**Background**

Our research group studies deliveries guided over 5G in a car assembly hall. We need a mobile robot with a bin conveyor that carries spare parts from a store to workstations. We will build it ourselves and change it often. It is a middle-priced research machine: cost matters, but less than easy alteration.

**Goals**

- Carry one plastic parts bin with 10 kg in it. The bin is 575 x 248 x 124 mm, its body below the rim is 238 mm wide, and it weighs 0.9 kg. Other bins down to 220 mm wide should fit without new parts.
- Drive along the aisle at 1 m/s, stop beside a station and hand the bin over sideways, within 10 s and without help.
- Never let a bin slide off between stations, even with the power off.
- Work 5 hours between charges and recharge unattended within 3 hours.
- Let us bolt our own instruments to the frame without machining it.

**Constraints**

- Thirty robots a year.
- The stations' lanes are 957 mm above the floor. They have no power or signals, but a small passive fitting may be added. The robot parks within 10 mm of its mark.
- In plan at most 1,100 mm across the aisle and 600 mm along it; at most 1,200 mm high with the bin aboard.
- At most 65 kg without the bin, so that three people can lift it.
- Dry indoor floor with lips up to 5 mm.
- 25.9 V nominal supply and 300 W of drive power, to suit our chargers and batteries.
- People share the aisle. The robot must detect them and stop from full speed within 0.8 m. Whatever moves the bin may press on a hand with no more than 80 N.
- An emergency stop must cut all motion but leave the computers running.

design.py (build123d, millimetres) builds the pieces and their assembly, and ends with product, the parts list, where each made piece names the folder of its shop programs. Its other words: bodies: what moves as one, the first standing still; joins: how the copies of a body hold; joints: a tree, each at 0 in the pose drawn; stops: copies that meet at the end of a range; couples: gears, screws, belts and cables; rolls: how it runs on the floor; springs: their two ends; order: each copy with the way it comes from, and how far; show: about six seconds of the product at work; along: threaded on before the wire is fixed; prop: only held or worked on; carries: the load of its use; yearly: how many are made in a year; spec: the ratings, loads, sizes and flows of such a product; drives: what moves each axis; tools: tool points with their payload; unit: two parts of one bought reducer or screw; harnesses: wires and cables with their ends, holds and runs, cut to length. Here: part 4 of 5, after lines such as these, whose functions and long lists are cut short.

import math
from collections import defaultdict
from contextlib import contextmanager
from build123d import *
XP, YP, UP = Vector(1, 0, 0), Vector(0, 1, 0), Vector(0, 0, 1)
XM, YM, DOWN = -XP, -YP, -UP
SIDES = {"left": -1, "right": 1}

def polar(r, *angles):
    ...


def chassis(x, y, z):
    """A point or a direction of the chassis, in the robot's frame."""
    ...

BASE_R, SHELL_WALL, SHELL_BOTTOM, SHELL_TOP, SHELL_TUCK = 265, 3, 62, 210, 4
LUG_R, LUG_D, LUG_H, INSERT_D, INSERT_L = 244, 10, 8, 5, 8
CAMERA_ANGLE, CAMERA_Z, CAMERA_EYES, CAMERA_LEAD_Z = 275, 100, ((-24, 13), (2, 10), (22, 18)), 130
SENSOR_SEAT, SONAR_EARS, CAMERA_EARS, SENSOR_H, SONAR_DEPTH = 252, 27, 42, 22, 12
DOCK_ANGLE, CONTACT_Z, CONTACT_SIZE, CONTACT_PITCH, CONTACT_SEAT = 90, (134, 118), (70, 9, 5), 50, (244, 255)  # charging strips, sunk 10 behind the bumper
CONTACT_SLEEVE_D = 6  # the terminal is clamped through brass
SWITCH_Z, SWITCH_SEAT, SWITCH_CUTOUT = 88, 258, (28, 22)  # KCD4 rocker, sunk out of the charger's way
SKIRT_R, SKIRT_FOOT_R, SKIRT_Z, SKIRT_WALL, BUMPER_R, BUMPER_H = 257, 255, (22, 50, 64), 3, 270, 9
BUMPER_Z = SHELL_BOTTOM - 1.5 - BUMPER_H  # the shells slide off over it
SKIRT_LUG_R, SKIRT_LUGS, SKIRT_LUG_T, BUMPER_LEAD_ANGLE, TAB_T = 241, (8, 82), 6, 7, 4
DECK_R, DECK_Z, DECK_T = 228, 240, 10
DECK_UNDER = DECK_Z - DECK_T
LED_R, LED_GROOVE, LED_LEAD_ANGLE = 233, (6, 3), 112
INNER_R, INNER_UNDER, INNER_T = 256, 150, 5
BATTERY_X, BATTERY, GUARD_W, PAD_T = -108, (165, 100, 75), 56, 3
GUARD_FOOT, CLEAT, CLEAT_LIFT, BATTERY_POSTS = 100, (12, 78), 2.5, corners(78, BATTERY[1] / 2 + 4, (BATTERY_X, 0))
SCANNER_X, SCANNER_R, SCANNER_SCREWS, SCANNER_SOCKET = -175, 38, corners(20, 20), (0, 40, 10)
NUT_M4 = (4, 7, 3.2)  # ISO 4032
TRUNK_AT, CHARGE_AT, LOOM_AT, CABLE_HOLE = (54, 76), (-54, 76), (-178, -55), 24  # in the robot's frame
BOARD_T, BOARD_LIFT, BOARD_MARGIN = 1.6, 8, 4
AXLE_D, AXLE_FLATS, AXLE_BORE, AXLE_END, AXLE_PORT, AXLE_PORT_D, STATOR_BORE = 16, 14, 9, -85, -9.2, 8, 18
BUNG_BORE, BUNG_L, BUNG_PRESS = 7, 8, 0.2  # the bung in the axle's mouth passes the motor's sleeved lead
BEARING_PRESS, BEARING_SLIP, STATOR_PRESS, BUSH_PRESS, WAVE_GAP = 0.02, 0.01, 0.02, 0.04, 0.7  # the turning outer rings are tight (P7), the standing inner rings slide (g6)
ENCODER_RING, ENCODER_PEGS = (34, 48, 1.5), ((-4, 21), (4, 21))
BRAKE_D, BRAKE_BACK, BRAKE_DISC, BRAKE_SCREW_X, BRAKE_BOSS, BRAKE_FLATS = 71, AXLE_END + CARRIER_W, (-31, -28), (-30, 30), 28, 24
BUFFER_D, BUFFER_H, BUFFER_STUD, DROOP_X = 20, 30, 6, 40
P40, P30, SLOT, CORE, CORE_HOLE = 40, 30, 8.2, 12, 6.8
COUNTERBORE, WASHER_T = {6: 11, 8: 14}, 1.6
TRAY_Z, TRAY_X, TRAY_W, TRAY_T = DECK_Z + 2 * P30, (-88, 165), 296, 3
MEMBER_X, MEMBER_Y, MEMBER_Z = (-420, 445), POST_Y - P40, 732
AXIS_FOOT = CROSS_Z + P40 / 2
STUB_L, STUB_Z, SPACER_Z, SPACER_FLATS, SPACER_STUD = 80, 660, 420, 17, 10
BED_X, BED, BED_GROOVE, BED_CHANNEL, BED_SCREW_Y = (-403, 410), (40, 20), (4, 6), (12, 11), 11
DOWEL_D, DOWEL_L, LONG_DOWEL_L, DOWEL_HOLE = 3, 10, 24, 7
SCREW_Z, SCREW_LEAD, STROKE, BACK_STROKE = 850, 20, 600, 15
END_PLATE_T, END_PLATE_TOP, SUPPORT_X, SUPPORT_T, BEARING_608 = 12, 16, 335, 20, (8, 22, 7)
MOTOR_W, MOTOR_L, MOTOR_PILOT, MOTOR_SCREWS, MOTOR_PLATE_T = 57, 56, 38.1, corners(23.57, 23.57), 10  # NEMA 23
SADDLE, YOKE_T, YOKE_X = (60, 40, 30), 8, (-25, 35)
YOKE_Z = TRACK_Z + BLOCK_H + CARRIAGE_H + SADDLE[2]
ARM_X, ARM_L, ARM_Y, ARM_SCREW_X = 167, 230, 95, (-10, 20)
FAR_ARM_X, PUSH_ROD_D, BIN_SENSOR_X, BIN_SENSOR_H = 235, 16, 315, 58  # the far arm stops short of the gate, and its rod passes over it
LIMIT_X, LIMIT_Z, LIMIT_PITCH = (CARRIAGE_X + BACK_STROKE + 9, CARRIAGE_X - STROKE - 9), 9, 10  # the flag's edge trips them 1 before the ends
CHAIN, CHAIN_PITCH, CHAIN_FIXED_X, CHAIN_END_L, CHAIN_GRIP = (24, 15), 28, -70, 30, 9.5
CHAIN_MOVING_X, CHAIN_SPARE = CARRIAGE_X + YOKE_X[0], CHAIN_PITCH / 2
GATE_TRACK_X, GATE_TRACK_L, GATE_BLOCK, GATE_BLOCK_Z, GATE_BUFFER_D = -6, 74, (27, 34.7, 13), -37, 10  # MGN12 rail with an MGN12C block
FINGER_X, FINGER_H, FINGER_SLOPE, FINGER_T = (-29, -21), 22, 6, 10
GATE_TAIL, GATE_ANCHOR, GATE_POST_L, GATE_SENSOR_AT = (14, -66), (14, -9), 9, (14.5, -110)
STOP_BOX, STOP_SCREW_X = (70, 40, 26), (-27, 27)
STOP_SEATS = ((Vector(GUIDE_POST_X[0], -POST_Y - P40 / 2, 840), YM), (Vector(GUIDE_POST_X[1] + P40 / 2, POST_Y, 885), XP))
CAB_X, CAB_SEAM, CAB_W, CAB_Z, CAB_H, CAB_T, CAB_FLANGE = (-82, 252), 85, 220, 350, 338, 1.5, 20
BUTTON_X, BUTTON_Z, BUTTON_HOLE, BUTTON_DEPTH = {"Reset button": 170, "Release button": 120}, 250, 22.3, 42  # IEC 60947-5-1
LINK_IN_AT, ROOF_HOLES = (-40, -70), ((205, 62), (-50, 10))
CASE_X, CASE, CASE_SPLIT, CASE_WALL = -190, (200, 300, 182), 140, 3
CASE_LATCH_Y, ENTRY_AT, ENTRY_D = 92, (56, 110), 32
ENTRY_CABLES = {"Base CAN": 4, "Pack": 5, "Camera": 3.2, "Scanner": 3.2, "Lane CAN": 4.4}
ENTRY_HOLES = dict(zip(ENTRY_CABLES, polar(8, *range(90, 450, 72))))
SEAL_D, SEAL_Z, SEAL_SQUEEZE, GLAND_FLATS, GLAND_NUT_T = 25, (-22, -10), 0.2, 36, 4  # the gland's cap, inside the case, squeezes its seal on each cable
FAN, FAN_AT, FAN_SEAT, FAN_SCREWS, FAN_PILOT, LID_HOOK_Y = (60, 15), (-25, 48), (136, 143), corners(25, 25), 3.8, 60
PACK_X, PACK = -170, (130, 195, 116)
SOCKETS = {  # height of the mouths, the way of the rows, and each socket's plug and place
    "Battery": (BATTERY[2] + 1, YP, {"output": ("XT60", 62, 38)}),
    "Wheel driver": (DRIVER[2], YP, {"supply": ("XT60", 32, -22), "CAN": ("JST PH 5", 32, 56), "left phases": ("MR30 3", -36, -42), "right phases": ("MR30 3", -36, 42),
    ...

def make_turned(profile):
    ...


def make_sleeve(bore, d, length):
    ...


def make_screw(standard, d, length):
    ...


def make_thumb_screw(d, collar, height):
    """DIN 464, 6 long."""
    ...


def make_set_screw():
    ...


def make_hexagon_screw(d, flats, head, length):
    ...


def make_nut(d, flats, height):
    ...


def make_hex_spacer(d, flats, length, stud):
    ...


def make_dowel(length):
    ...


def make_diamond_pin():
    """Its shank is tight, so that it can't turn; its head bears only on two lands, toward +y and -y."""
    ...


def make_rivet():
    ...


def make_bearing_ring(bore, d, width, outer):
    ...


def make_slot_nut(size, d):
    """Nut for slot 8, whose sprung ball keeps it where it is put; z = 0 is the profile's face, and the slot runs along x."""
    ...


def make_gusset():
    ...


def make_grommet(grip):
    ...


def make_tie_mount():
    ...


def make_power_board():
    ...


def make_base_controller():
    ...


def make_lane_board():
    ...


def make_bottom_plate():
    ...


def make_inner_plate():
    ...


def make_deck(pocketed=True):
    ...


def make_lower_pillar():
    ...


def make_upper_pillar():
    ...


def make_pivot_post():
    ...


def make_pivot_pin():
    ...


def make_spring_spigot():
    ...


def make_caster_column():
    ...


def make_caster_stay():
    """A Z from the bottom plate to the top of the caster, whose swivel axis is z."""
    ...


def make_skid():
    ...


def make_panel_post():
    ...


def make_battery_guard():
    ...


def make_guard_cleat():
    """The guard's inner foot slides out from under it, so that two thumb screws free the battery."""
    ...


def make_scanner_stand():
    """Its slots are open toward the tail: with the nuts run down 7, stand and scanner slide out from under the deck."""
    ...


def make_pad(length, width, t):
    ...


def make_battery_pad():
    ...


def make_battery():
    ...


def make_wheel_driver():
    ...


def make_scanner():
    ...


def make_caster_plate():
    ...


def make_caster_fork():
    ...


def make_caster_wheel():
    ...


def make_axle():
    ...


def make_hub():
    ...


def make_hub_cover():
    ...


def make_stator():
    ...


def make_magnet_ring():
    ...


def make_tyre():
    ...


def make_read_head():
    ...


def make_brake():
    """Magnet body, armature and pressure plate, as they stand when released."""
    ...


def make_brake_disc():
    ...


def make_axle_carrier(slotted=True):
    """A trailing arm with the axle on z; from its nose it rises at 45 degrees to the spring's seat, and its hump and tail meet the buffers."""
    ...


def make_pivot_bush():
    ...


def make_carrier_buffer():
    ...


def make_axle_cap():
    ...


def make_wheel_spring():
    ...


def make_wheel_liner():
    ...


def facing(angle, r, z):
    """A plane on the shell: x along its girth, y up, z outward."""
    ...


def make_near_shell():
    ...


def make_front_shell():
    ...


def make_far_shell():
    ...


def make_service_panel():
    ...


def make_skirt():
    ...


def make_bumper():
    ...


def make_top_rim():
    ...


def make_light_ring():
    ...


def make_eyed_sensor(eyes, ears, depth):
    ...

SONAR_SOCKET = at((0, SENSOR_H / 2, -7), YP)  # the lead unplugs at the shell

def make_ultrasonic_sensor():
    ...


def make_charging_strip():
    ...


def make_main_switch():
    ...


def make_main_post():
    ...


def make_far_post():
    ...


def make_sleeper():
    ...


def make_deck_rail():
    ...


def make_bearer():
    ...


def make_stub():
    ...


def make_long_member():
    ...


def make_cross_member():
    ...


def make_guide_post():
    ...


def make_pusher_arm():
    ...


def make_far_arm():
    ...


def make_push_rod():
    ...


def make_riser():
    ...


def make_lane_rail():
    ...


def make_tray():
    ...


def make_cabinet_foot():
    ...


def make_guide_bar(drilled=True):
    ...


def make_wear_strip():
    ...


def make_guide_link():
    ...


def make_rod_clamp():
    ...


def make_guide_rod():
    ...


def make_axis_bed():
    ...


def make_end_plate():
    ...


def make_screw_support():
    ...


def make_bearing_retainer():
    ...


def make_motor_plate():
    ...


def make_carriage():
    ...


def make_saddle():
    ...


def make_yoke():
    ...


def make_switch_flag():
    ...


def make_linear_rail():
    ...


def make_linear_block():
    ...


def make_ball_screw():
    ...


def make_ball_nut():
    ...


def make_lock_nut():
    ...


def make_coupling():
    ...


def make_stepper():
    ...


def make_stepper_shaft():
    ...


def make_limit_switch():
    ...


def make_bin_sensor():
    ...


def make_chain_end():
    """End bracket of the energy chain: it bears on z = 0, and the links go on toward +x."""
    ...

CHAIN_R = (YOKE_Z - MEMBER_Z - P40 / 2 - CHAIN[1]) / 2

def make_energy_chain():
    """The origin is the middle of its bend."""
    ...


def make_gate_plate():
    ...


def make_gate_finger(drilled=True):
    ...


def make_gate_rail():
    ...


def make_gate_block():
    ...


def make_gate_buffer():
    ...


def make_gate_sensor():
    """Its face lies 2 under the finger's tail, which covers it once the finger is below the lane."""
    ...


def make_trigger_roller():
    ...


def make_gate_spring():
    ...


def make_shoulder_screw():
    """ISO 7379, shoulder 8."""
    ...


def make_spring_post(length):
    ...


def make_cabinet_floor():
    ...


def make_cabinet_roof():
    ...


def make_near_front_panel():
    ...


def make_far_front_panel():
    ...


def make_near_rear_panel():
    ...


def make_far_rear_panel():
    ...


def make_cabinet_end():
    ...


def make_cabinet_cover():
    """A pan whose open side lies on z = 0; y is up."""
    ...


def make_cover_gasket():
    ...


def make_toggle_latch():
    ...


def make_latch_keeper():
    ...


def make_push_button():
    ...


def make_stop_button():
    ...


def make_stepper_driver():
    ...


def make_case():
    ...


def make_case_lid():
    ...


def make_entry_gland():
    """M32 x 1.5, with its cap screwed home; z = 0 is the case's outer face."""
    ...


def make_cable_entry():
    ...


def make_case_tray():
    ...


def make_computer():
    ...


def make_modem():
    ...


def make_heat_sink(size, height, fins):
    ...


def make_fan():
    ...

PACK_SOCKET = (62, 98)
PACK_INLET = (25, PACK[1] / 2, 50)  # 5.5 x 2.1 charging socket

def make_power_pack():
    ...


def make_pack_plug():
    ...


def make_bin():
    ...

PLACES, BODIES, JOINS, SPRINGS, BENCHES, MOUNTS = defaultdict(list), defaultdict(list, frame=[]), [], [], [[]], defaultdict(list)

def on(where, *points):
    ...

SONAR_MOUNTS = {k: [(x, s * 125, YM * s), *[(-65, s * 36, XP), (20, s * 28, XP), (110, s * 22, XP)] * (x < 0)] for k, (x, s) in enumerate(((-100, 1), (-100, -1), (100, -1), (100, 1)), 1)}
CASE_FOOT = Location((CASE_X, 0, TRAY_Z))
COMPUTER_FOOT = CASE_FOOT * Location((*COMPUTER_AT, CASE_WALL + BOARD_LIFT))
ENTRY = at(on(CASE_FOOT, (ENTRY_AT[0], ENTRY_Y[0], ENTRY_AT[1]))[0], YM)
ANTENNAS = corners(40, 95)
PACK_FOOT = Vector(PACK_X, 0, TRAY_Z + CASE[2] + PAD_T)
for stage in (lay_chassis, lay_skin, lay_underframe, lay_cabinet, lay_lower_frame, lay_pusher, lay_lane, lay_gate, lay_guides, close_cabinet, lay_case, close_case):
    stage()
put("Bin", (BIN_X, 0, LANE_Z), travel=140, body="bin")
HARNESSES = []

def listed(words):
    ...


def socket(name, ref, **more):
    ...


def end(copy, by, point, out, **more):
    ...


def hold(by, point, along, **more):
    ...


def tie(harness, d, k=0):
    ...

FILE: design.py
def lead(name, after, way, cores, cable=None, d=None, chain=None, **style):
    """A harness without branches. way: an end, free lengths, points and holds, and the other end. cores: net, pin, pin, wire, amps."""
    nodes, runs = {}, [[]]
    for item in way:
        if isinstance(item, dict):
            key = "a" if not nodes else "b" if item is way[-1] else f"h{len(nodes)}"
            nodes[key] = item
            runs[-1].append(key)
            runs.append([key])
        else:
            runs[-1].append(item if isinstance(item, int) else list(item))
    cores = [[net, str(a), str(b), wire, amps] for net, a, b, wire, amps in cores]
    HARNESSES.append({
        "name": name, "after": after, "ends": {key: nodes.pop(key) for key in "ab"}, "holds": nodes,
        "runs": [{"via": via, **style, **({"chain": True} if k == chain else {})} for k, via in enumerate(runs[1:-1])],
        **({"cables": [{"kind": cable, "d": d, "from": "a", "to": "b", "cores": cores}]} if cable else
           {"wires": [[net, f"a.{a}", f"b.{b}", wire, amps] for net, a, b, wire, amps in cores]})})


def straight(amps, size="", **colours):
    """Cores that join like pins, from pin 1 on."""
    return [(net, k, k, f"{size} {colour}".strip(), amps) for k, (colour, net) in enumerate(colours.items(), 1)]


def unit_socket(unit, name, **more):
    z, row, sockets = SOCKETS[unit]
    plug, x, y = sockets[name]
    return end(f"{unit}-1", plug, on(PLACES[unit][0], (x, y, z))[0], UP, row=(Rotation(*PLACES[unit][0].orientation) * Location(row)).position, **more)


def computer_socket(name):
    return unit_socket("Computer", name, fitted_in_place=True, keyed="labels")


def entry(name, along=YP):
    return hold("Cable entry-1", on(ENTRY, (*ENTRY_HOLES[name], sum(SEAL_Z) / 2))[0], along)


def through(centre, dx, dy, *heights):
    return [(centre[0] + dx, centre[1] + dy, z) for z in heights]


def roof(hole, angle):
    """The way down through a grommet of the cabinet's roof, on this side of it."""
    return through(ROOF_HOLES[hole], *polar(6, angle)[0], CAB_Z + CAB_H + 12, CAB_Z + CAB_H - 15)


def curve(*points):
    return [Spline(*points) @ (k / 3 / len(points)) for k in range(3 * len(points) + 1)]


def round_base(angle, r, z):
    return facing(angle, r, z).origin


CAN = straight(0.05, white="CANH", brown="CANL", green="GND")
USB = straight(0.4, red="VBUS", white="USB_N", green="USB_P", black="GND")


def wire_motor(k, side, s):
    hub, stator, inward = PLACES["Stator"][k - 1], f"Stator-{k}", chassis(0, -s, 0)
    winding, head, halls, fork, bend, mouth, coil = on(hub, (30, 0, -5), (7, 21, -7), (0, -30, -5), (13, 0, AXLE_PORT), (0, 0, AXLE_PORT - 8), (0, 0, AXLE_END + BUNG_L / 2), (BRAKE_D / 2, 0, BRAKE_BACK + 6))
    plugged = {"after": "Wheel driver-1", "fitted_in_place": True, "keyed": "labels"}
    HARNESSES.append({
        "name": f"{side.title()} motor", "after": f"Encoder head-{k}",
        "ends": {"winding": end(stator, "lead", winding, YM), "encoder": end(f"Encoder head-{k}", "lead", head, YP), "halls": end(stator, "lead", halls, DOWN * s),
                 "phases": unit_socket("Wheel driver", f"{side} phases", **plugged), "signals": unit_socket("Wheel driver", f"{side} signals", **plugged)},
        "holds": {"fork": listed({"at": fork, "along": YM}), "seal": hold(f"Axle bung-{k}", mouth, inward, after=f"Axle bung-{k}"), "split": listed({"at": chassis(20, s * 56, 108), "along": inward})},
        "runs": [["winding", 18, "fork"], ["encoder", 25, "fork"], ["halls", 44, *map(list, on(hub, (10, -19, -3), (22, -9, -4))), "fork"], {"via": ["fork", 83, list(bend), "seal"], "cover": "sleeve"}, {"via": ["seal", 87, "split"], "cover": "ties"},
                 ["split", 43, "phases"], ["split", 55, "signals"]],
        "wires": [[f"{net}{k}", f"{a}.{pin}", f"{b}.{pin + shift}", wire, amps] for a, b, shift, cores in (
            ("winding", "phases", 0, straight(7, "AWG18 silicone", yellow="U", green="V", blue="W")),
            ("encoder", "signals", 0, straight(0.05, "AWG28 PTFE", red="ENC_5V", black="ENC_GND", white="A", grey="B", violet="Z")),
            ("halls", "signals", 5, straight(0.02, "AWG28 PTFE", orange="HALL_5V", brown="HALL_GND", yellow="HALL_U", green="HALL_V", blue="HALL_W"))) for net, pin, _, wire, amps in cores]})
    brake = f"{side.title()} brake"
    lead(brake, "Tie mount-1", [end(f"Brake-{k}", "lead", coil, YP), 120, chassis(62, s * 157, 80), chassis(72, s * 135, 55), tie(brake, 2.4), 115 + 25 * s, chassis(114, s * 78, 68),
                                socket("Power board", f"J{k + 8}", keyed="one output: either socket does")], straight(0.6, "AWG24 silicone", red="BRAKES", black="GND"), cover="twisted")


def wire_base():
    for k, (side, s) in enumerate(SIDES.items(), 1):
        wire_motor(k, side, s)
    power, controller, heavy = "Power board", "Base controller", "AWG12 silicone"
    via = lambda *points: [chassis(*p) for p in points]
    lead("Battery", "Power board-1", [unit_socket("Battery", "output"), 215, *via((-20, 40, 134), (90, 30, 112)),
                                      socket(power, "J1", keyed="sockets on the lead")], straight(14, heavy, black="GND", red="BAT"), cover="bonded")
    lead("Driver supply", "Power board-1", [socket(power, "J3", keyed="labels"), 85, chassis(102, -10, 98), unit_socket("Wheel driver", "supply")],
         straight(10, heavy, black="GND", red="DRIVE"), cover="bonded")
    # The leads to the shells are long enough for these to stand 120 off
    lead("Main switch", "Power board-1", [socket(power, "J2", keyed="labels"), 220, *via((160, 22, 108), (142, -5, 128), (150, -38, 122), (180, -32, 100), (195, -6, 90)), end("Main switch-1", "spade 6.3", (0, SWITCH_SEAT - 19, SWITCH_Z), YM, row=XP, pitch=12, amps=30)],
         straight(14, heavy, red="FUSED", orange="MAIN"))
    studs = {str(k): [-CONTACT_PITCH / 2, CONTACT_SEAT[0], z] for k, z in enumerate(CONTACT_Z, 1)}
    lead("Charging", "Power board-1", [socket(power, "J4"), 230, *via((180, 58, 110), (165, 42, 136), (178, 0, 136), (200, -28, 130), (225, -20, 126)), end("Far shell-1", "ring M4", (-CONTACT_PITCH / 2, CONTACT_SEAT[0], sum(CONTACT_Z) / 2), XP, row=YM, pins=studs)],
         straight(10, "AWG14 silicone", red="CHARGE", black="GND"))
    edge = facing(DOCK_ANGLE + BUMPER_LEAD_ANGLE, SKIRT_R, BUMPER_Z + BUMPER_H / 2)
    lead("Bumper", "Tie mount-1", [end("Bumper edge-1", "lead", edge.origin, -edge.z_dir), 70, tie("Bumper", 3.4), 95, *via((207, -22, 50), (196, -12, 70)), socket(power, "J7", fitted_in_place=True)],
         straight(0.12, "AWG24", brown="BUTTONS_A", white="STOP_A", blue="BUTTONS_B", black="STOP_B"))
    signals = straight(0.01, "AWG26", red="+12V", black="GND", yellow="ENABLE_A", orange="ENABLE_B", violet="BRAKE", brown="PACK_ON", white="SENSE", green="SEEN_A", blue="SEEN_B", grey="BUTTONS",
                       pink="LIFTED")[2:] + [("DOCKED", 12, 12, "AWG26 white", 0.01)]
    lead("Controller supply", "Base controller-1", [socket(power, "J6", after="Power board-1"), 405, *via((150, -80, 100), (60, -80, 108), (28, -82, 150), (60, -84, 188), (125, -50, 200)), socket(controller, "J1")],
         straight(0.9, "AWG22", red="+12V", black="GND") + signals, cover="braid")
    lead("Driver CAN", "Base controller-1", [unit_socket("Wheel driver", "CAN", after="Wheel driver-1"), 310, *via((62, 72, 105), (32, 72, 150), (45, 35, 185), (130, 14, 198)), socket(controller, "J2")],
         straight(0.3, "AWG24", white="CANH", brown="CANL", green="GND", red="+12V", orange="ENABLE_B"), cover="twisted")
    sonar = straight(0.02, red="+5V", black="GND", yellow="RS_A", white="RS_B")
    for k, ((x, y, _), *others) in SONAR_MOUNTS.items():
        name, unit = f"Sonar {k}", PLACES["Ultrasonic sensor"][k - 1]
        i, j = math.copysign(1, x), math.copysign(1, y)
        slack = via(*[(i * u, j * v, z) for u, v, z in ((158, 186, 182), (128, 204, 186), (92, 218, 180), (68, 195, 176), (84, 160, 168))])
        onward = [110, tie(name, 3, 1), 88, tie(name, 3, 2), 93, tie(name, 3, 3), 120, *via((140, j * 52, 168), (162, j * 66, 188))] if others else [165, *via((112, j * 94, 164), (185, j * 76, 186))]
        lead(name, "@scanner", [end(f"Ultrasonic sensor-{k}", "JST PH 4", (unit * SONAR_SOCKET).position, UP, row=Plane(unit).x_dir, keyed="pin to pin: either end does"), 240, *slack, tie(name, 3), *onward,
                                      socket(controller, f"J{k + 3}", keyed="one bus: any socket does")], sonar, "4x0.08 twisted pair cable", 3)
    lead("Light ring", "@service panel", [socket(controller, "J8", fitted_in_place=True), 140, *via((226, 42, 198), (230, 68, 172), (222, 92, 180)), end("LED ring-1", "lead", round_base(LED_LEAD_ANGLE, LED_R, DECK_UNDER - LED_GROOVE[1]), DOWN)],
         straight(0.4, "AWG24", red="+12V", blue="LED"))


def wire_lane():
    lane, driver, last = "Lane board", "Stepper driver", "Chain end-2"
    lead("Trunk", "@cabinet", [socket("Power board", "J5", after="Power board-1", keyed="pin to pin: either end does"), 570, chassis(108, -57, 98), *through(TRUNK_AT, 0, 0, 145, 235, 300, 360), (62, 45, 435), (102, -28, 430), socket(lane, "J1")],
         [("LANE", 1, 1, "red", 2), ("GND", 2, 2, "black", 2.2), ("+12V", 3, 3, "brown", 1.4), ("BUTTONS_A", 4, 4, "white", 0.1), ("BUTTONS_B", 5, 5, "grey", 0.1), ("RELEASE", 6, 6, "blue", 1.2)], "6x0.5 cable", 6.8)
    lead("Stepper supply", "@cabinet", [socket(lane, "J3"), 120, (170, 8, 425), unit_socket(driver, "supply")],
         straight(2, "AWG20", red="LANE", black="GND"), cover="twisted")
    lead("Stepper control", "@cabinet", [socket(lane, "J4"), 180, (175, -50, 410), (135, 20, 425), unit_socket(driver, "control")],
         straight(0.02, "AWG24", red="+5V", yellow="STEP_N", green="DIR_N", white="FREE_N", blue="ALARM"), cover="twisted")
    button = lambda name: end(f"{name}-1", "ferrule", (BUTTON_X[name], CAB_W / 2 - BUTTON_DEPTH, CAB_Z + BUTTON_Z), YM, row=XP, pitch=8)
    lead("Reset button", "@cabinet", [button("Reset button"), 150, (160, 45, 570), tie("Reset button", 2.7), 225, (190, 30, 455), socket(lane, "J11")],
         straight(0.01, "AWG22", white="RESET", black="GND"), cover="twisted")
    lead("Release button", "@cabinet", [button("Release button"), 160, (100, 45, 570), tie("Release button", 2.4), 260, (95, 30, 465), (112, -40, 450), socket(lane, "J13")],
         straight(1.2, "AWG24", red="SPARE", blue="RELEASE"), cover="twisted")
    loops = lambda a, b, a_on, b_on: (straight(0.12, brown=a, white=a_on, blue=b, black=b_on), "4x0.25 cable", 4.8)
    box = lambda k: end(f"Stop button-{k + 1}", "lead", STOP_SEATS[k][0] + STOP_SEATS[k][1] * 15 + DOWN * STOP_BOX[0] / 2, DOWN)
    threaded = {"keyed": "labels"}
    lead("Stop button 1", last, [box(0), 210, (-322, -203, 720), (-308, -155, 694), tie("Stop button 1", 4.8, 1), 510, (-165, -85, 702), (-60, -30, 722), *roof(1, -45), (-25, 75, 612), tie("Stop button 1", 4.8),
                                 345, (40, 50, 485), (145, -22, 450), socket(lane, "J2")], *loops("+12V", "+12V", "LOOP_A", "LOOP_B"))
    lead("Stop button 2", last, [box(1), 210, (240, 185, 785), (268, 185, 725), tie("Stop button 2", 4.8, 1), 350, (255, 85, 715), (228, 72, 728), *roof(0, 90), tie("Stop button 2", 4.8),
                                 230, (180, 40, 468), (178, -30, 440), socket(lane, "J9")], *loops("LOOP_A", "LOOP_B", "BUTTONS_A", "BUTTONS_B"))
    motor = lambda y: end("Stepper-1", "lead", (BED_X[1] + MOTOR_PLATE_T + MOTOR_L, y, SCREW_Z - 10), XP)
    lead("Stepper", last, [motor(-10), 205, (505, 0, 810), (465, 25, 755), tie("Stepper", 5.7, 1), 430, (260, 45, 740), *roof(0, -30), tie("Stepper", 5.7), 115, unit_socket(driver, "motor", fitted_in_place=True)],
         straight(0.8, black="A+", green="A-", red="B+", blue="B-"), "4x0.5 cable", 5.7)
    lead("Stepper encoder", last, [motor(10), 220, (510, 25, 810), (465, 55, 755), tie("Stepper encoder", 5.2, 1), 475, (260, 62, 745), *roof(0, 30), (205, 85, 630), (135, 98, 560), tie("Stepper encoder", 5.2),
                                   105, unit_socket(driver, "encoder", fitted_in_place=True)], straight(0.05, red="ENC_5V", white="ENC_GND", black="EA+", blue="EA-", yellow="EB+", green="EB-"), "6x0.14 screened cable", 5.2)
    sensor = lambda signal: (straight(0.02, brown="SENSOR_12V", black=signal, blue="GND"), "3x0.14 robot cable", 3.5)
    switch = lambda k: end(f"Limit switch-{k + 1}", "lead", (LIMIT_X[k], -BED[0] / 2 - 5, AXIS_FOOT + LIMIT_Z - 22), DOWN)
    lead("Home switch", last, [switch(0), 470, (240, 15, 730), *roof(0, -90), (150, -50, 570), tie("Home switch", 3.5), 100, socket(lane, "J5", **threaded)], *sensor("HOME"))
    lead("End switch", last, [switch(1), 170, (-320, -70, 738), tie("End switch", 3.5, 1), 335, tie("End switch", 3.5, 2), 540, (170, -20, 735), *roof(0, 210), (165, -50, 555),
                              tie("End switch", 3.5), 100, socket(lane, "J6", **threaded)], *sensor("END"))
    lead("Gate sensor", "Gate spring-1", [end("Gate sensor-1", "lead", on(PLACES["Gate sensor"][0], (5.5, 13, -6))[0], XP), 185, (-345, 86, 830), (-325, 98, 755), tie("Gate sensor", 3.5, 1), 505, (-165, 62, 724), (-84, 14, 722), *roof(1, 225), (-45, 72, 610),
                                          tie("Gate sensor", 3.5), 355, (0, 30, 480), (100, -70, 440), socket(lane, "J12", **threaded)], *sensor("GATE"))
    grip = CHAIN_END_L - 3.5
    in_chain = round(CHAIN_MOVING_X - CHAIN_FIXED_X + 2 * (CHAIN_END_L + CHAIN_SPARE - grip) + math.pi * (CHAIN_R + CHAIN[1] / 2 - CHAIN_GRIP))
    lead("Bin sensor", last, [end("Bin sensor-1", "lead", (BIN_SENSOR_X - 20, ARM_Y + 6, YOKE_Z + YOKE_T + P40 + 12), YP), 80, (285, 122, 950), tie("Pusher", 3.5), 115, (200, 126, 912), (218, 129, 894),
                              hold("Chain end-2", (CHAIN_MOVING_X + grip, MEMBER_Y, YOKE_Z - CHAIN_GRIP), XP), in_chain, (CHAIN_MOVING_X + CHAIN_END_L + CHAIN_SPARE + CHAIN_R, MEMBER_Y, YOKE_Z - CHAIN[1] / 2 - CHAIN_R),
                              hold("Chain end-1", (CHAIN_FIXED_X + grip, MEMBER_Y, MEMBER_Z + P40 / 2 + CHAIN_GRIP), XP), 295, (CHAIN_FIXED_X - 35, 110, 764), (CHAIN_FIXED_X - 5, 85, 745), tie("Bin sensor", 3.5, 1), 445,
                              (180, 80, 730), *roof(0, 150), (195, 20, 570), tie("Bin sensor", 3.5), 100, socket(lane, "J7", **threaded)], *sensor("BIN"), chain=2)


def wire_case():
    case, loom, usb = "@control case", (DECK_UNDER - 6, DECK_Z + 6), "4x0.08 screened USB cable, black"
    cable = lambda name, way, cores, kind, **style: lead(name, case, way, cores, kind, ENTRY_CABLES[name], **style)
    cable("Base CAN", [socket("Base controller", "J3", after="Base controller-1"), 145, (-52, 135, 200), (-82, 100, 172), tie("Base CAN", 4), 375, (-105, 10, 175), (-160, -48, 196), *through(LOOM_AT, 3, 3, *loom), (-205, -45, 278),
                       (-258, -65, 285), tie("Base CAN", 4, 1), 400, (-245, -172, 305), (-160, -198, 312), (-98, -202, 335), (-104, -200, 392), entry("Base CAN"), 165, (-160, -75, 410), computer_socket("base")],
          CAN, "3x0.14 screened cable, grey")
    cable("Scanner", [end("Laser scanner-1", "JST PH 4", on(PLACES["Laser scanner"][0], SCANNER_SOCKET)[0], XM, row=YP, after="@scanner"), 66, tie("Scanner", 3.2), 380, (-150, -75, 188), *through(LOOM_AT, -3, -3, *loom),
                      (-205, -62, 266), (-255, -85, 256), (-264, -122, 268), tie("Scanner", 3.2, 1), 245, (-160, -175, 305), (-122, -188, 365), entry("Scanner"), 145, (-150, -75, 392), computer_socket("scanner")], USB, usb)
    cable("Lane CAN", [socket("Lane board", "J8", keyed="labels"), 240, (85, -74, 400), tie("Lane CAN", 4.4), 415, (-20, -72, 388), *through(LINK_IN_AT, 0, 0, CAB_Z + 10, CAB_Z - 4), (-45, -110, 312), (-62, -175, 322), (-88, -205, 370),
                       entry("Lane CAN"), 150, (-135, -72, 400), computer_socket("lane")], CAN + [("PACK_12V", 4, 4, "yellow", 1.2)], "4x0.14 screened cable, grey")
    taped = lambda angle, z: hold("tape", round_base(angle, BASE_R + 1.7, z), -facing(angle, 1, 0).x_dir, on="Near shell-1")
    cable("Camera", [end("Camera-1", "lead", round_base(CAMERA_ANGLE, SENSOR_SEAT - 15, CAMERA_Z + SENSOR_H / 2), UP), 135, round_base(CAMERA_ANGLE, BASE_R, CAMERA_LEAD_Z), round_base(271, 280, 143), taped(258, 154), 125,
                     taped(232, 172), 410, round_base(214, 270, 200), round_base(208, 272, 245), (-190, -172, 290), (-150, -186, 345), entry("Camera"), 155, (-180, -80, 385), computer_socket("camera")], USB, usb)
    tip = PACK_FOOT + (-PACK[0] / 2 - 56, *PACK_SOCKET)
    cable("Pack", [computer_socket("supply"), 174, (-200, -80, 405), entry("Pack", YM), 392, *curve((-143, -152, 412), (-154, -178, 402), (-200, -172, 362), (-275, -160, 335), (-298, -105, 305), (-275, -30, 290)), tie("Pack", 5), 735,
                   *curve((-285, 50, 277), (-338, 38, 250), (-328, -45, 292), (-318, -108, 338), (-322, -134, 390), (-335, -79, 436), (-358, 28, 448), (-384, 52, 508), (-337, 62, 568)),
                   end("Power pack-1", "mould", tip, XM, drawn="Pack plug-1")], straight(2, red="PACK_12V", black="GND"), "2x0.5 cable, black", dressed=True)  # it keeps its loops by its own stiffness
    lead("Pack charge", case, [socket("Power board", "J8", after="Power board-1"), 335, chassis(112, 56, 98), *through(CHARGE_AT, 0, 0, 145, 238), (-56, 105, 260), (-64, 138, 268), tie("Pack charge", 4.5), 325,
                               (-135, 150, 292), (-145, 170, 350), (-145, 172, 490), end("Power pack-1", "barrel", PACK_FOOT + PACK_INLET, YP)], straight(2, red="PACK", black="GND"), "2x0.5 cable, black", 4.5)
    lead("Fan", case, [end("Fan-1", "lead", on(PLACES["Fan"][0], (-29, 15, FAN[1]))[0], YM), 85, *on(CASE_FOOT, (-58, 85, 62)), computer_socket("fan")], straight(0.1, "AWG26", red="FAN_12V", black="GND"), cover="twisted")
    for k, (x, y) in enumerate(ANTENNAS):
        lead(f"Antenna {k + 1}", case, [end("Modem-1", "U.FL", on(COMPUTER_FOOT, (45.5 - 7 * k, 45, 4.8))[0], UP, exit=YP, keyed="any socket does"), 300, *on(CASE_FOOT, (45 - 14 * k, 95, 50), (x / 2, y / 3, 125)),
                                        end(f"Antenna-{k + 1}", "lead", on(CASE_FOOT, (x, y, CASE[2] - CASE_WALL - 1))[0], DOWN)], [], "coax", 1.13)


for stage in (wire_base, wire_lane, wire_case):
    stage()


def copies(piece, shape):
    return [where * shape for where in PLACES[piece]]


if __name__ == "__main__":
    assembly = Compound(children=[
        *copies("Bottom plate", make_bottom_plate()),  # Bottom plate
        *copies("Inner plate", make_inner_plate()),  # Inner plate
        *copies("Deck", make_deck()),  # Deck
        *copies("Lower pillar", make_lower_pillar()),  # Lower pillar
        *copies("Upper pillar", make_upper_pillar()),  # Upper pillar
        *copies("Pivot post", make_pivot_post()),  # Pivot post
        *copies("Pivot pin", make_pivot_pin()),  # Pivot pin
        *copies("Spring spigot", make_spring_spigot()),  # Spring spigot
        *copies("Caster column", make_caster_column()),  # Caster column
        *copies("Caster stay", make_caster_stay()),  # Caster stay
        *copies("Skid", make_skid()),  # Skid
        *copies("Panel post", make_panel_post()),  # Panel post
        *copies("Battery guard", make_battery_guard()),  # Battery guard
        *copies("Guard cleat", make_guard_cleat()),  # Guard cleat
        *copies("Battery pad", make_battery_pad()),  # Battery pad
        *copies("Scanner stand", make_scanner_stand()),  # Scanner stand
        *copies("Axle", make_axle()),  # Axle
        *copies("Hub", make_hub()),  # Hub
        *copies("Hub cover", make_hub_cover()),  # Hub cover
        *copies("Axle carrier", make_axle_carrier()),  # Axle carrier
        *copies("Axle cap", make_axle_cap()),  # Axle cap
        *copies("Wheel spring", make_wheel_spring()),  # Wheel spring
        *copies("Wheel liner", make_wheel_liner()),  # Wheel liner
        *copies("Near shell", make_near_shell()),  # Near shell
        *copies("Front shell", make_front_shell()),  # Front shell
        *copies("Far shell", make_far_shell()),  # Far shell
        *copies("Service panel", make_service_panel()),  # Service panel
        *copies("Skirt", make_skirt()),  # Skirt
        *copies("Top rim", make_top_rim()),  # Top rim
        *copies("Light ring", make_light_ring()),  # Light ring
        *copies("Charging strip", make_charging_strip()),  # Charging strip
        *copies("Power board", make_power_board()),  # Power board
        *copies("Base controller", make_base_controller()),  # Base controller
        *copies("Lane board", make_lane_board()),  # Lane board
        *copies("Main post", make_main_post()),  # Main post
        *copies("Far post", make_far_post()),  # Far post
        *copies("Sleeper", make_sleeper()),  # Sleeper
        *copies("Deck rail", make_deck_rail()),  # Deck rail
        *copies("Bearer", make_bearer()),  # Bearer
        *copies("Stub", make_stub()),  # Stub
        *copies("Long member", make_long_member()),  # Long member
        *copies("Cross member", make_cross_member()),  # Cross member
        *copies("Guide post", make_guide_post()),  # Guide post
        *copies("Pusher arm", make_pusher_arm()),  # Pusher arm
        *copies("Far arm", make_far_arm()),  # Far arm
        *copies("Riser", make_riser()),  # Riser
        *copies("Lane rail", make_lane_rail()),  # Lane rail
        *copies("Axis bed", make_axis_bed()),  # Axis bed
        *copies("Tray", make_tray()),  # Tray
        *copies("Cabinet foot", make_cabinet_foot()),  # Cabinet foot

        *copies("Guide bar", make_guide_bar()),  # Guide bar
        *copies("Wear strip", make_wear_strip()),  # Wear strip
        *copies("Guide link", make_guide_link()),  # Guide link
        *copies("Rod clamp", make_rod_clamp()),  # Rod clamp
        *copies("Guide rod", make_guide_rod()),  # Guide rod
        *copies("End plate", make_end_plate()),  # End plate
        *copies("Screw support", make_screw_support()),  # Screw support
        *copies("Bearing retainer", make_bearing_retainer()),  # Bearing retainer
        *copies("Motor plate", make_motor_plate()),  # Motor plate
        *copies("Carriage", make_carriage()),  # Carriage
        *copies("Saddle", make_saddle()),  # Saddle
        *copies("Yoke", make_yoke()),  # Yoke
        *copies("Push rod", make_push_rod()),  # Push rod
        *copies("Switch flag", make_switch_flag()),  # Switch flag
        *copies("Gate plate", make_gate_plate()),  # Gate plate
        *copies("Gate finger", make_gate_finger()),  # Gate finger
        *copies("Trigger roller", make_trigger_roller()),  # Trigger roller
        *copies("Gate spring", make_gate_spring()),  # Gate spring
        *copies("Cabinet floor", make_cabinet_floor()),  # Cabinet floor
        *copies("Cabinet roof", make_cabinet_roof()),  # Cabinet roof
        *copies("Near front panel", make_near_front_panel()),  # Near front panel
        *copies("Far front panel", make_far_front_panel()),  # Far front panel
        *copies("Near rear panel", make_near_rear_panel()),  # Near rear panel
        *copies("Far rear panel", make_far_rear_panel()),  # Far rear panel
        *copies("Cabinet end", make_cabinet_end()),  # Cabinet end
        *copies("Cabinet cover", make_cabinet_cover()),  # Cabinet cover
        *copies("Cover gasket", make_cover_gasket()),  # Cover gasket
        *copies("Case tray", make_case_tray()),  # Case tray
        *copies("Stator", make_stator()),  # Stator
        *copies("Magnet ring", make_magnet_ring()),  # Magnet ring
        *copies("Tyre", make_tyre()),  # Tyre
        *copies("Encoder ring", make_sleeve(*ENCODER_RING)),  # Encoder ring
        *copies("Encoder head", make_read_head()),  # Encoder head
        *copies("Brake", make_brake()),  # Brake
        *copies("Brake disc", make_brake_disc()),  # Brake disc
        *copies("Wave washer", make_sleeve(12.2, 16.8, WAVE_GAP)),  # Wave washer
        *copies("Bearing 6903 inner", make_bearing_ring(17, 30, 7, outer=False)),  # Bearing 6903 inner
        *copies("Bearing 6903 outer", make_bearing_ring(17, 30, 7, outer=True)),  # Bearing 6903 outer
        *copies("Bearing 6001 inner", make_bearing_ring(12, 28, 8, outer=False)),  # Bearing 6001 inner
        *copies("Bearing 6001 outer", make_bearing_ring(12, 28, 8, outer=True)),  # Bearing 6001 outer
        *copies("Bearing 608 inner", make_bearing_ring(*BEARING_608, outer=False)),  # Bearing 608 inner
        *copies("Bearing 608 outer", make_bearing_ring(*BEARING_608, outer=True)),  # Bearing 608 outer
        *copies("Pivot bush", make_pivot_bush()),  # Pivot bush
        *copies("Carrier buffer", make_carrier_buffer()),  # Carrier buffer
        *copies("Caster plate", make_caster_plate()),  # Caster plate
        *copies("Caster fork", make_caster_fork()),  # Caster fork
        *copies("Caster wheel", make_caster_wheel()),  # Caster wheel
        *copies("Tray prop", make_hex_spacer(5, 8, TRAY_Z - DECK_Z, 8)),  # Tray prop
        *copies("Board spacer", make_hex_spacer(3, 5, BOARD_LIFT, 5)),  # Board spacer
        *copies("Battery post", make_hex_spacer(4, 7, 40, 6)),  # Battery post
        *copies("Cabinet spacer", make_hex_spacer(8, SPACER_FLATS, P40, SPACER_STUD)),  # Cabinet spacer
        *copies("Clinch standoff", make_sleeve(3, 4.2, BOARD_LIFT)),  # Clinch standoff
        *copies("Insert", make_turned([(2, 0), (2, -INSERT_L), (INSERT_D / 2, -INSERT_L), (INSERT_D / 2, 0)])),  # Insert
        *copies("Battery", make_battery()),  # Battery
        *copies("Wheel driver", make_wheel_driver()),  # Wheel driver
        *copies("Laser scanner", make_scanner()),  # Laser scanner
        *copies("Ultrasonic sensor", make_ultrasonic_sensor()),  # Ultrasonic sensor
        *copies("Camera", make_eyed_sensor(CAMERA_EYES, CAMERA_EARS, 18)),  # Camera
        *copies("Main switch", make_main_switch()),  # Main switch
        *copies("Bumper edge", make_bumper()),  # Bumper edge
        *copies("LED ring", make_sleeve(2 * LED_R - 5, 2 * LED_R + 5, 2)),  # LED ring
        *copies("Plate grommet", make_grommet(INNER_T)),  # Plate grommet
        *copies("Deck grommet", make_grommet(DECK_T)),  # Deck grommet
        *copies("Tray grommet", make_grommet(TRAY_T)),  # Tray grommet
        *copies("Sheet grommet", make_grommet(CAB_T)),  # Sheet grommet
        *copies("Gusset", make_gusset()),  # Gusset
        *copies("Slot nut M8", make_slot_nut(P40, 8)),  # Slot nut M8
        *copies("Slot nut M6", make_slot_nut(P40, 6)),  # Slot nut M6
        *copies("Small slot nut", make_slot_nut(P30, 6)),  # Small slot nut
        *copies("Linear rail", make_linear_rail()),  # Linear rail
        *copies("Linear block", make_linear_block()),  # Linear block
        *copies("Ball screw", make_ball_screw()),  # Ball screw
        *copies("Ball nut", make_ball_nut()),  # Ball nut
        *copies("Spacer ring", make_sleeve(8.1, 12, 4)),  # Spacer ring
        *copies("Lock nut", make_lock_nut()),  # Lock nut
        *copies("Coupling", make_coupling()),  # Coupling
        *copies("Stepper", make_stepper()),  # Stepper
        *copies("Stepper shaft", make_stepper_shaft()),  # Stepper shaft
        *copies("Limit switch", make_limit_switch()),  # Limit switch
        *copies("Bin sensor", make_bin_sensor()),  # Bin sensor
        *copies("Chain end", make_chain_end()),  # Chain end
        *copies("Energy chain", make_energy_chain()),  # Energy chain
        *copies("Gate pin", make_shoulder_screw()),  # Gate pin
        *copies("Gate rail", make_gate_rail()),  # Gate rail
        *copies("Gate block", make_gate_block()),  # Gate block
        *copies("Gate sensor", make_gate_sensor()),  # Gate sensor
        *copies("Gate buffer", make_gate_buffer()),  # Gate buffer
        *copies("Short spring post", make_spring_post(GATE_POST_L)),  # Short spring post
        *copies("Long spring post", make_spring_post(GATE_BLOCK[2] + FINGER_T + GATE_POST_L)),  # Long spring post
        *copies("Stepper driver", make_stepper_driver()),  # Stepper driver
        *copies("Stop button", make_stop_button()),  # Stop button
        *copies("Reset button", make_push_button()),  # Reset button
        *copies("Release button", make_push_button()),  # Release button
        *copies("Reset button nut", make_nut(22, 28, 6)),  # Reset button nut
        *copies("Release button nut", make_nut(22, 28, 6)),  # Release button nut
        *copies("Toggle latch", make_toggle_latch()),  # Toggle latch
        *copies("Latch keeper", make_latch_keeper()),  # Latch keeper
        *copies("Control case", make_case()),  # Control case
        *copies("Case lid", make_case_lid()),  # Case lid
        *copies("Cable entry", make_cable_entry()),  # Cable entry
        *copies("Entry gland", make_entry_gland()),  # Entry gland
        *copies("Gland nut", make_nut(ENTRY_D, GLAND_FLATS, GLAND_NUT_T)),  # Gland nut
        *copies("Computer", make_computer()),  # Computer
        *copies("Heat sink", make_heat_sink(50, 25, 9)),  # Heat sink
        *copies("Modem heat sink", make_heat_sink(26, 12, 5)),  # Modem heat sink
        *copies("Fan", make_fan()),  # Fan
        *copies("Modem", make_modem()),  # Modem
        *copies("Antenna", make_pad(50, 24, 1)),  # Antenna
        *copies("Grip pad", make_pad(100, 25, PAD_T)),  # Grip pad
        *copies("Power pack", make_power_pack()),  # Power pack
        *copies("Pack plug", make_pack_plug()),  # Pack plug
        *copies("Bin", make_bin()),  # Bin
        *copies("Nut M4", make_nut(*NUT_M4)),  # Nut M4
        *copies("Nut M5", make_nut(5, 8, 4.7)),  # Nut M5
        *copies("Rivet 3x3", make_rivet()),  # Rivet 3x3
        *copies("Tie mount", make_tie_mount()),  # Tie mount
        *copies("Axle bung", make_sleeve(BUNG_BORE, AXLE_BORE + BUNG_PRESS, BUNG_L)),  # Axle bung
        *copies("Cleat spacer", make_sleeve(4.3, 8, CLEAT_LIFT)),  # Cleat spacer
        *copies("Contact sleeve", make_sleeve(4.3, CONTACT_SLEEVE_D, CONTACT_SEAT[1] - CONTACT_SEAT[0])),  # Contact sleeve
        *copies("Dowel", make_dowel(DOWEL_L)),  # Dowel
        *copies("Diamond pin", make_diamond_pin()),  # Diamond pin
        *copies("Long dowel", make_dowel(LONG_DOWEL_L)),  # Long dowel
        *copies("Small washer", make_sleeve(3.2, 6, 1)),  # Small washer
        *copies("Washer", make_sleeve(6.4, 10, WASHER_T)),  # Washer
        *copies("Port bush", make_sleeve(6.8, AXLE_PORT_D + 0.2, 6)),  # Port bush
        *copies("Button screw M3x6", make_screw("ISO7380", 3, 6)),  # Button screw M3x6
        *copies("Button screw M3x8", make_screw("ISO7380", 3, 8)),  # Button screw M3x8
        *copies("Thumb screw M3x6", make_thumb_screw(3, 5, 7.5)),  # Thumb screw M3x6
        *copies("Thumb screw M4x6", make_thumb_screw(4, 6, 9.5)),  # Thumb screw M4x6
        *copies("Set screw M4x6", make_set_screw()),  # Set screw M4x6
        *copies("Hexagon screw M4x40", make_hexagon_screw(4, 7, 2.8, 40)),  # Hexagon screw M4x40
        *copies("Button screw M4x8", make_screw("ISO7380", 4, 8)),  # Button screw M4x8
        *copies("Button screw M4x10", make_screw("ISO7380", 4, 10)),  # Button screw M4x10
        *copies("Button screw M4x12", make_screw("ISO7380", 4, 12)),  # Button screw M4x12
        *copies("Button screw M4x16", make_screw("ISO7380", 4, 16)),  # Button screw M4x16
        *copies("Button screw M4x20", make_screw("ISO7380", 4, 20)),  # Button screw M4x20
        *copies("Button screw M5x10", make_screw("ISO7380", 5, 10)),  # Button screw M5x10
        *copies("Button screw M5x12", make_screw("ISO7380", 5, 12)),  # Button screw M5x12
        *copies("Button screw M5x16", make_screw("ISO7380", 5, 16)),  # Button screw M5x16
        *copies("Button screw M6x10", make_screw("ISO7380", 6, 10)),  # Button screw M6x10
        *copies("Button screw M6x16", make_screw("ISO7380", 6, 16)),  # Button screw M6x16
        *copies("Button screw M8x16", make_screw("ISO7380", 8, 16)),  # Button screw M8x16
        *copies("Button screw M8x20", make_screw("ISO7380", 8, 20)),  # Button screw M8x20
        *copies("Cap screw M2x4", make_screw("ISO4762", 2, 4)),  # Cap screw M2x4
        *copies("Cap screw M3x8", make_screw("ISO4762", 3, 8)),  # Cap screw M3x8
        *copies("Cap screw M3x12", make_screw("ISO4762", 3, 12)),  # Cap screw M3x12
        *copies("Cap screw M3x14", make_screw("ISO4762", 3, 14)),  # Cap screw M3x14
        *copies("Cap screw M3x25", make_screw("ISO4762", 3, 25)),  # Cap screw M3x25
        *copies("Cap screw M4x12", make_screw("ISO4762", 4, 12)),  # Cap screw M4x12
        *copies("Cap screw M4x16", make_screw("ISO4762", 4, 16)),  # Cap screw M4x16
        *copies("Cap screw M4x20", make_screw("ISO4762", 4, 20)),  # Cap screw M4x20
        *copies("Cap screw M4x30", make_screw("ISO4762", 4, 30)),  # Cap screw M4x30
        *copies("Cap screw M4x45", make_screw("ISO4762", 4, 45)),  # Cap screw M4x45
        *copies("Cap screw M5x25", make_screw("ISO4762", 5, 25)),  # Cap screw M5x25
        *copies("Cap screw M5x100", make_screw("ISO4762", 5, 100)),  # Cap screw M5x100
        *copies("Cap screw M6x12", make_screw("ISO4762", 6, 12)),  # Cap screw M6x12
        *copies("Cap screw M6x20", make_screw("ISO4762", 6, 20)),  # Cap screw M6x20
        *copies("Cap screw M6x35", make_screw("ISO4762", 6, 35)),  # Cap screw M6x35
        *copies("Cap screw M6x50", make_screw("ISO4762", 6, 50)),  # Cap screw M6x50
        *copies("Cap screw M6x60", make_screw("ISO4762", 6, 60)),  # Cap screw M6x60
        *copies("Cap screw M8x14", make_screw("ISO4762", 8, 14)),  # Cap screw M8x14
        *copies("Cap screw M8x16", make_screw("ISO4762", 8, 16)),  # Cap screw M8x16
        *copies("Cap screw M8x35", make_screw("ISO4762", 8, 35)),  # Cap screw M8x35
        *copies("Cap screw M8x45", make_screw("ISO4762", 8, 45)),  # Cap screw M8x45
        *copies("Countersunk screw M4x12", make_screw("ISO10642", 4, 12)),  # Countersunk screw M4x12
        *copies("Countersunk screw M4x20", make_screw("ISO10642", 4, 20)),  # Countersunk screw M4x20
        *copies("Countersunk screw M5x20", make_screw("ISO10642", 5, 20)),  # Countersunk screw M5x20
        *copies("Countersunk screw M6x20", make_screw("ISO10642", 6, 20)),  # Countersunk screw M6x20
        *copies("Countersunk screw M6x30", make_screw("ISO10642", 6, 30)),  # Countersunk screw M6x30
        *copies("Tapping screw 2.9x9.5", make_screw("TAPPING", 2.9, 9.5)),  # Tapping screw 2.9x9.5
        *copies("Tapping screw 4.8x16", make_screw("TAPPING", 4.8, 16)),  # Tapping screw 4.8x16
    ])

PITCH = {2: 0.4, 3: 0.5, 4: 0.7, 5: 0.8, 6: 1, 8: 1.25}
CASTER = "twin-wheel swivel caster 50 mm, 70 high, trail 16, 60 kg"
HUB_MOTOR = "frameless outrunner motor 24 V 150 W, 27 slots, 30 magnets, three Hall sensors, with leads"
BRAKE = "spring-applied flat brake 71 x 19, 3.2 N m, 12 V 7 W, with leads"
GUIDEWAY = "miniature linear guide MGN15H, rail 700"
GATE_GUIDE = "miniature linear guide MGN12C, rail 74"
BALL_SCREW = "ball screw 12 x 20 with flange nut, ends machined"
ENERGY_CHAIN = "energy chain 15 x 24, pitch 28, with end brackets and strain relief"
ENCLOSURE = "ABS enclosure 300 x 200 x 180 with a hooked and latched lid, supplied drilled and slotted"
STEPPER = "closed-loop stepper motor NEMA 23, 0.55 N m, 2.8 A, 24 V, with encoder and leads"


def tapped(d, points, start, end, male=False):
    return [{"male": male, "d": d, "pitch": PITCH[d], "from": [x, y, start], "to": [x, y, end]} for x, y in points]


def fine_thread(d, start, end, male=False):
    return {"male": male, "d": d, "pitch": 1.5, "from": [0, 0, start], "to": [0, 0, end]}


def spacer_threads(d, length, stud):
    return tapped(d, [(0, 0)], 0, -stud, male=True) + tapped(d, [(0, 0)], length, length - 2 * d)


def hinge(name, base, moves, point, axis, **more):
    return {"name": name, "type": "hinge", "on": base, "moves": moves, "at": list(point), "axis": list(axis), **more}


def slide(name, base, moves, point, axis, travel, **more):
    return {**hinge(name, base, moves, point, axis, **more), "type": "slide", "range": list(travel)}


product = {
    "name": "5G mobile robot with bin conveyor",
    "yearly": 30,
    "pieces": {
        "Bottom plate": {"folder": "bottom_plate", "material": "mild steel S235", "finish": "zinc steel"},
        "Inner plate": {"folder": "inner_plate", "material": "aluminium 6061-T6", "finish": "aluminium"},
        "Deck": {"folder": "deck", "material": "aluminium 6061-T6", "finish": "white paint"},
        "Lower pillar": {"folder": "lower_pillar", "material": "aluminium 6061-T6", "finish": "aluminium"},
        "Upper pillar": {"folder": "upper_pillar", "material": "aluminium 6061-T6", "finish": "aluminium"},
        "Pivot post": {"folder": "pivot_post", "material": "aluminium 6061-T6", "finish": "aluminium"},
        "Pivot pin": {"folder": "pivot_pin", "material": "stainless steel 303", "finish": "stainless steel"},
        "Spring spigot": {"folder": "spring_spigot", "material": "acetal (POM)", "finish": "grey plastic"},
        "Caster column": {"folder": "caster_column", "material": "aluminium 6061-T6", "finish": "aluminium"},
        "Caster stay": {"folder": "caster_stay", "material": "aluminium 5052-H32", "finish": "aluminium"},
        "Skid": {"folder": "skid", "material": "acetal (POM)", "finish": "black plastic"},
        "Panel post": {"folder": "panel_post", "material": "aluminium 6061-T6", "finish": "aluminium"},
        "Battery guard": {"folder": "battery_guard", "material": "aluminium 5052-H32", "finish": "aluminium"},
        "Guard cleat": {"folder": "guard_cleat", "material": "stainless steel 304", "finish": "stainless steel"},
        "Battery pad": {"folder": "battery_pad", "material": "foam", "finish": "black foam"},
        "Scanner stand": {"folder": "scanner_stand", "material": "aluminium 5052-H32", "finish": "aluminium"},
        "Axle": {"folder": "axle", "material": "steel C45", "finish": "blackened steel"},
        "Hub": {"folder": "hub", "material": "aluminium 6061-T6", "finish": "aluminium"},
        "Hub cover": {"folder": "hub_cover", "material": "aluminium 6061-T6", "finish": "aluminium"},
        "Axle carrier": {"folder": "axle_carrier", "material": "aluminium 6061-T6", "finish": "aluminium"},
        "Axle cap": {"folder": "axle_cap", "material": "aluminium 6061-T6", "finish": "aluminium"},
        "Wheel spring": {"folder": "wheel_spring", "material": "spring steel", "finish": "steel"},
        "Wheel liner": {"folder": "wheel_liner", "material": "PA12", "finish": "dark grey plastic"},
        "Near shell": {"folder": "near_shell", "material": "PA12", "finish": "white paint"},
        "Front shell": {"folder": "front_shell", "material": "PA12", "finish": "white paint"},
        "Far shell": {"folder": "far_shell", "material": "PA12", "finish": "white paint"},
        "Service panel": {"folder": "service_panel", "material": "PA12", "finish": "white paint"},
        "Skirt": {"folder": "skirt", "material": "PA12", "finish": "black plastic"},
        "Top rim": {"folder": "top_rim", "material": "ABS", "finish": "white plastic"},
        "Light ring": {"folder": "light_ring", "material": "acrylic", "finish": "#3a6cf0 plastic"},
        "Charging strip": {"folder": "charging_strip", "material": "brass C260", "finish": "nickel"},
        "Power board": {"folder": "power_board", "material": "FR4", "finish": "green plastic"},
        "Base controller": {"folder": "base_controller", "material": "FR4", "finish": "green plastic"},
        "Lane board": {"folder": "lane_board", "material": "FR4", "finish": "green plastic"},
        "Main post": {"folder": "main_post", "material": "aluminium 6063-T6", "finish": "aluminium"},
        "Far post": {"folder": "far_post", "material": "aluminium 6063-T6", "finish": "aluminium"},
        "Sleeper": {"folder": "sleeper", "material": "aluminium 6063-T6", "finish": "aluminium"},
        "Deck rail": {"folder": "deck_rail", "material": "aluminium 6063-T6", "finish": "aluminium"},
        "Bearer": {"folder": "bearer", "material": "aluminium 6063-T6", "finish": "aluminium"},
        "Stub": {"folder": "stub", "material": "aluminium 6063-T6", "finish": "aluminium"},
        "Long member": {"folder": "long_member", "material": "aluminium 6063-T6", "finish": "aluminium"},
        "Cross member": {"folder": "cross_member", "material": "aluminium 6063-T6", "finish": "aluminium"},
        "Guide post": {"folder": "guide_post", "material": "aluminium 6063-T6", "finish": "aluminium"},
        "Pusher arm": {"folder": "pusher_arm", "material": "aluminium 6063-T6", "finish": "aluminium"},
        "Far arm": {"folder": "far_arm", "material": "aluminium 6063-T6", "finish": "aluminium"},
        "Riser": {"folder": "riser", "material": "aluminium 6063-T6", "finish": "aluminium"},
        "Lane rail": {"folder": "lane_rail", "material": "aluminium 6063-T6", "finish": "aluminium"},
        "Axis bed": {"folder": "axis_bed", "material": "aluminium 6063-T6", "finish": "aluminium"},
        "Tray": {"folder": "tray", "material": "aluminium 5052-H32", "finish": "aluminium"},
        "Cabinet foot": {"folder": "cabinet_foot", "material": "aluminium 6061-T6", "finish": "aluminium"},
        "Guide bar": {"folder": "guide_bar", "material": "stainless steel 304", "finish": "stainless steel"},
        "Wear strip": {"folder": "wear_strip", "material": "HDPE", "finish": "#17663a plastic"},
        "Guide link": {"folder": "guide_link", "material": "stainless steel 304", "finish": "stainless steel"},
        "Rod clamp": {"folder": "rod_clamp", "material": "aluminium 6061-T6", "finish": "aluminium"},
        "Guide rod": {"folder": "guide_rod", "material": "stainless steel 303", "finish": "stainless steel"},
        "End plate": {"folder": "end_plate", "material": "aluminium 6061-T6", "finish": "black anodised aluminium"},
        "Screw support": {"folder": "screw_support", "material": "aluminium 6061-T6", "finish": "black anodised aluminium"},
        "Bearing retainer": {"folder": "bearing_retainer", "material": "stainless steel 304", "finish": "stainless steel"},
        "Motor plate": {"folder": "motor_plate", "material": "aluminium 6061-T6", "finish": "black anodised aluminium"},
        "Carriage": {"folder": "carriage", "material": "aluminium 6061-T6", "finish": "black anodised aluminium"},
        "Saddle": {"folder": "saddle", "material": "aluminium 6061-T6", "finish": "black anodised aluminium"},
        "Yoke": {"folder": "yoke", "material": "aluminium 6061-T6", "finish": "aluminium"},
        "Push rod": {"folder": "push_rod", "material": "aluminium 6061-T6", "finish": "aluminium"},
        "Switch flag": {"folder": "switch_flag", "material": "steel DC01", "finish": "zinc steel"},
        "Gate plate": {"folder": "gate_plate", "material": "aluminium 6061-T6", "finish": "aluminium"},
        "Gate finger": {"folder": "gate_finger", "material": "mild steel S235", "finish": "zinc steel"},
        "Trigger roller": {"folder": "trigger_roller", "material": "acetal (POM)", "finish": "grey plastic"},
        "Gate spring": {"folder": "gate_spring", "material": "spring steel", "finish": "steel"},
        "Cabinet floor": {"folder": "cabinet_floor", "material": "aluminium 5052-H32", "finish": "#a3a5a3 paint"},
        "Cabinet roof": {"folder": "cabinet_roof", "material": "aluminium 5052-H32", "finish": "#b9b9b6 paint"},
        "Near front panel": {"folder": "near_front_panel", "material": "aluminium 5052-H32", "finish": "#a3a5a3 paint"},
        "Far front panel": {"folder": "far_front_panel", "material": "aluminium 5052-H32", "finish": "#a3a5a3 paint"},
        "Near rear panel": {"folder": "near_rear_panel", "material": "aluminium 5052-H32", "finish": "#b3ac8a paint"},
        "Far rear panel": {"folder": "far_rear_panel", "material": "aluminium 5052-H32", "finish": "#b3ac8a paint"},
        "Cabinet end": {"folder": "cabinet_end", "material": "aluminium 5052-H32", "finish": "#2b2d2c paint"},
        "Cabinet cover": {"folder": "cabinet_cover", "material": "aluminium 5052-H32", "finish": "#b3ac8a paint"},
        "Cover gasket": {"folder": "cover_gasket", "material": "foam", "finish": "black foam"},
        "Case tray": {"folder": "case_tray", "material": "aluminium 5052-H32", "finish": "aluminium"},
        "Stator": {"bought": HUB_MOTOR, "finish": "copper", "material": "steel", "grams": 900},
        "Magnet ring": {"bought": HUB_MOTOR, "finish": "steel", "material": "steel", "grams": 340},
        "Tyre": {"bought": "solid rubber tyre 165 x 45", "finish": "black rubber", "material": "rubber", "grams": 340},
        "Encoder ring": {"bought": "magnetic encoder ring, 64 poles", "finish": "black plastic", "material": "ferrite", "grams": 5},
        "Encoder head": {"bought": "magnetic encoder read head 5 V, 1024 pulses a turn, with leads", "finish": "green plastic", "material": "FR4", "grams": 4},
        "Brake": {"bought": BRAKE, "finish": "zinc steel", "material": "steel", "grams": 380, "threads": tapped(4, [(x, 0) for x in BRAKE_SCREW_X], BRAKE_BACK, BRAKE_BACK + 8)},
        "Brake disc": {"bought": BRAKE, "finish": "dark grey plastic", "material": "friction lining", "grams": 20},
        "Wave washer": {"bought": "wave spring washer 12 x 17, 1.5 high when free, 40 N at 0.7", "finish": "steel", "material": "spring steel"},
        "Bearing 6903 inner": {"bought": "BEARING 6903"},
        "Bearing 6903 outer": {"bought": "BEARING 6903"},
        "Bearing 6001 inner": {"bought": "BEARING 6001"},
        "Bearing 6001 outer": {"bought": "BEARING 6001"},
        "Bearing 608 inner": {"bought": "BEARING 608"},
        "Bearing 608 outer": {"bought": "BEARING 608"},
        "Pivot bush": {"bought": "sintered bronze flange bush 12 x 16 x 14, flange 22 x 2", "finish": "bronze", "material": "bronze", "grams": 11},
        "Carrier buffer": {"bought": "rubber buffer 20 x 30 with a steel stud M5 x 6", "finish": "black rubber", "material": "rubber", "threads": tapped(5, [(0, 0)], 0, -BUFFER_STUD, male=True)},
        "Caster plate": {"bought": CASTER, "finish": "zinc steel", "material": "steel", "grams": 80},
        "Caster fork": {"bought": CASTER, "finish": "zinc steel", "material": "steel", "grams": 70},
        "Caster wheel": {"bought": CASTER, "finish": "grey plastic", "material": "polyurethane", "grams": 45},
        "Tray prop": {"bought": "hexagon spacer M5 x 60, male and female", "finish": "aluminium", "material": "aluminium", "threads": spacer_threads(5, TRAY_Z - DECK_Z, 8)},
        "Board spacer": {"bought": "hexagon spacer M3 x 8, male and female", "finish": "brass", "material": "brass", "threads": spacer_threads(3, BOARD_LIFT, 5)},
        "Battery post": {"bought": "hexagon spacer M4 x 40, male and female", "finish": "brass", "material": "brass", "threads": spacer_threads(4, 40, 6)},
        "Cabinet spacer": {"bought": "hexagon spacer M8 x 40, male and female", "finish": "aluminium", "material": "aluminium", "threads": spacer_threads(8, P40, SPACER_STUD)},
        "Clinch standoff": {"bought": "STANDOFF M3x8"},
        "Insert": {"bought": "INSERT M4x8"},
        "Battery": {"bought": "lithium battery pack 7S 25.9 V 20 Ah with 25 A fuse, protection board and thermistor", "finish": "blue plastic", "material": "lithium cells", "grams": 2600},
        "Wheel driver": {"bought": "dual hub servo driver 24 V, 2 x 15 A peak, CAN, with a logic supply of 10 to 30 V, enable input and braking resistor", "finish": "black anodised aluminium", "material": "aluminium", "grams": 420},
        "Laser scanner": {"bought": "2D laser scanner 5 V 2 W, USB on a JST PH socket, scan plane 30 over its foot", "finish": "black plastic", "material": "ABS", "grams": 190, "threads": tapped(3, SCANNER_SCREWS, 0, 6)},
        "Ultrasonic sensor": {"bought": "ultrasonic sensor 5 V 0.1 W, RS485, with a JST PH socket", "finish": "black plastic", "material": "ABS", "grams": 15},
        "Camera": {"bought": "depth camera 5 V 2 W, USB, with lead", "finish": "black plastic", "material": "ABS", "grams": 60},
        "Main switch": {"bought": "rocker switch KCD4 30 A", "finish": "black plastic", "material": "PA6", "grams": 15},
        "Bumper edge": {"bought": "rubber safety edge with two normally closed contact chains, 24 V 1 A", "finish": "#5c1420 rubber", "material": "rubber", "grams": 150},
        "LED ring": {"bought": "LED ring, blue, 12 V 5 W, with leads", "finish": "white plastic", "material": "FR4", "grams": 25},
        "Plate grommet": {"bought": "rubber grommet 24 x 5", "finish": "black rubber", "material": "rubber"},
        "Deck grommet": {"bought": "rubber grommet 24 x 10", "finish": "black rubber", "material": "rubber"},
        "Tray grommet": {"bought": "rubber grommet 24 x 3", "finish": "black rubber", "material": "rubber"},
        "Sheet grommet": {"bought": "rubber grommet 24 x 1.5", "finish": "black rubber", "material": "rubber"},
        "Gusset": {"bought": "die-cast corner bracket 40 x 40", "finish": "aluminium", "material": "aluminium", "grams": 42},
        "Slot nut M8": {"bought": "spring-ball slot nut M8, slot 8, series 40", "finish": "zinc steel", "material": "steel", "threads": tapped(8, [(0, 0)], -1, -9)},
        "Slot nut M6": {"bought": "spring-ball slot nut M6, slot 8, series 40", "finish": "zinc steel", "material": "steel", "threads": tapped(6, [(0, 0)], -1, -9)},
        "Small slot nut": {"bought": "spring-ball slot nut M6, slot 8, series 30", "finish": "zinc steel", "material": "steel", "threads": tapped(6, [(0, 0)], -1, -6)},
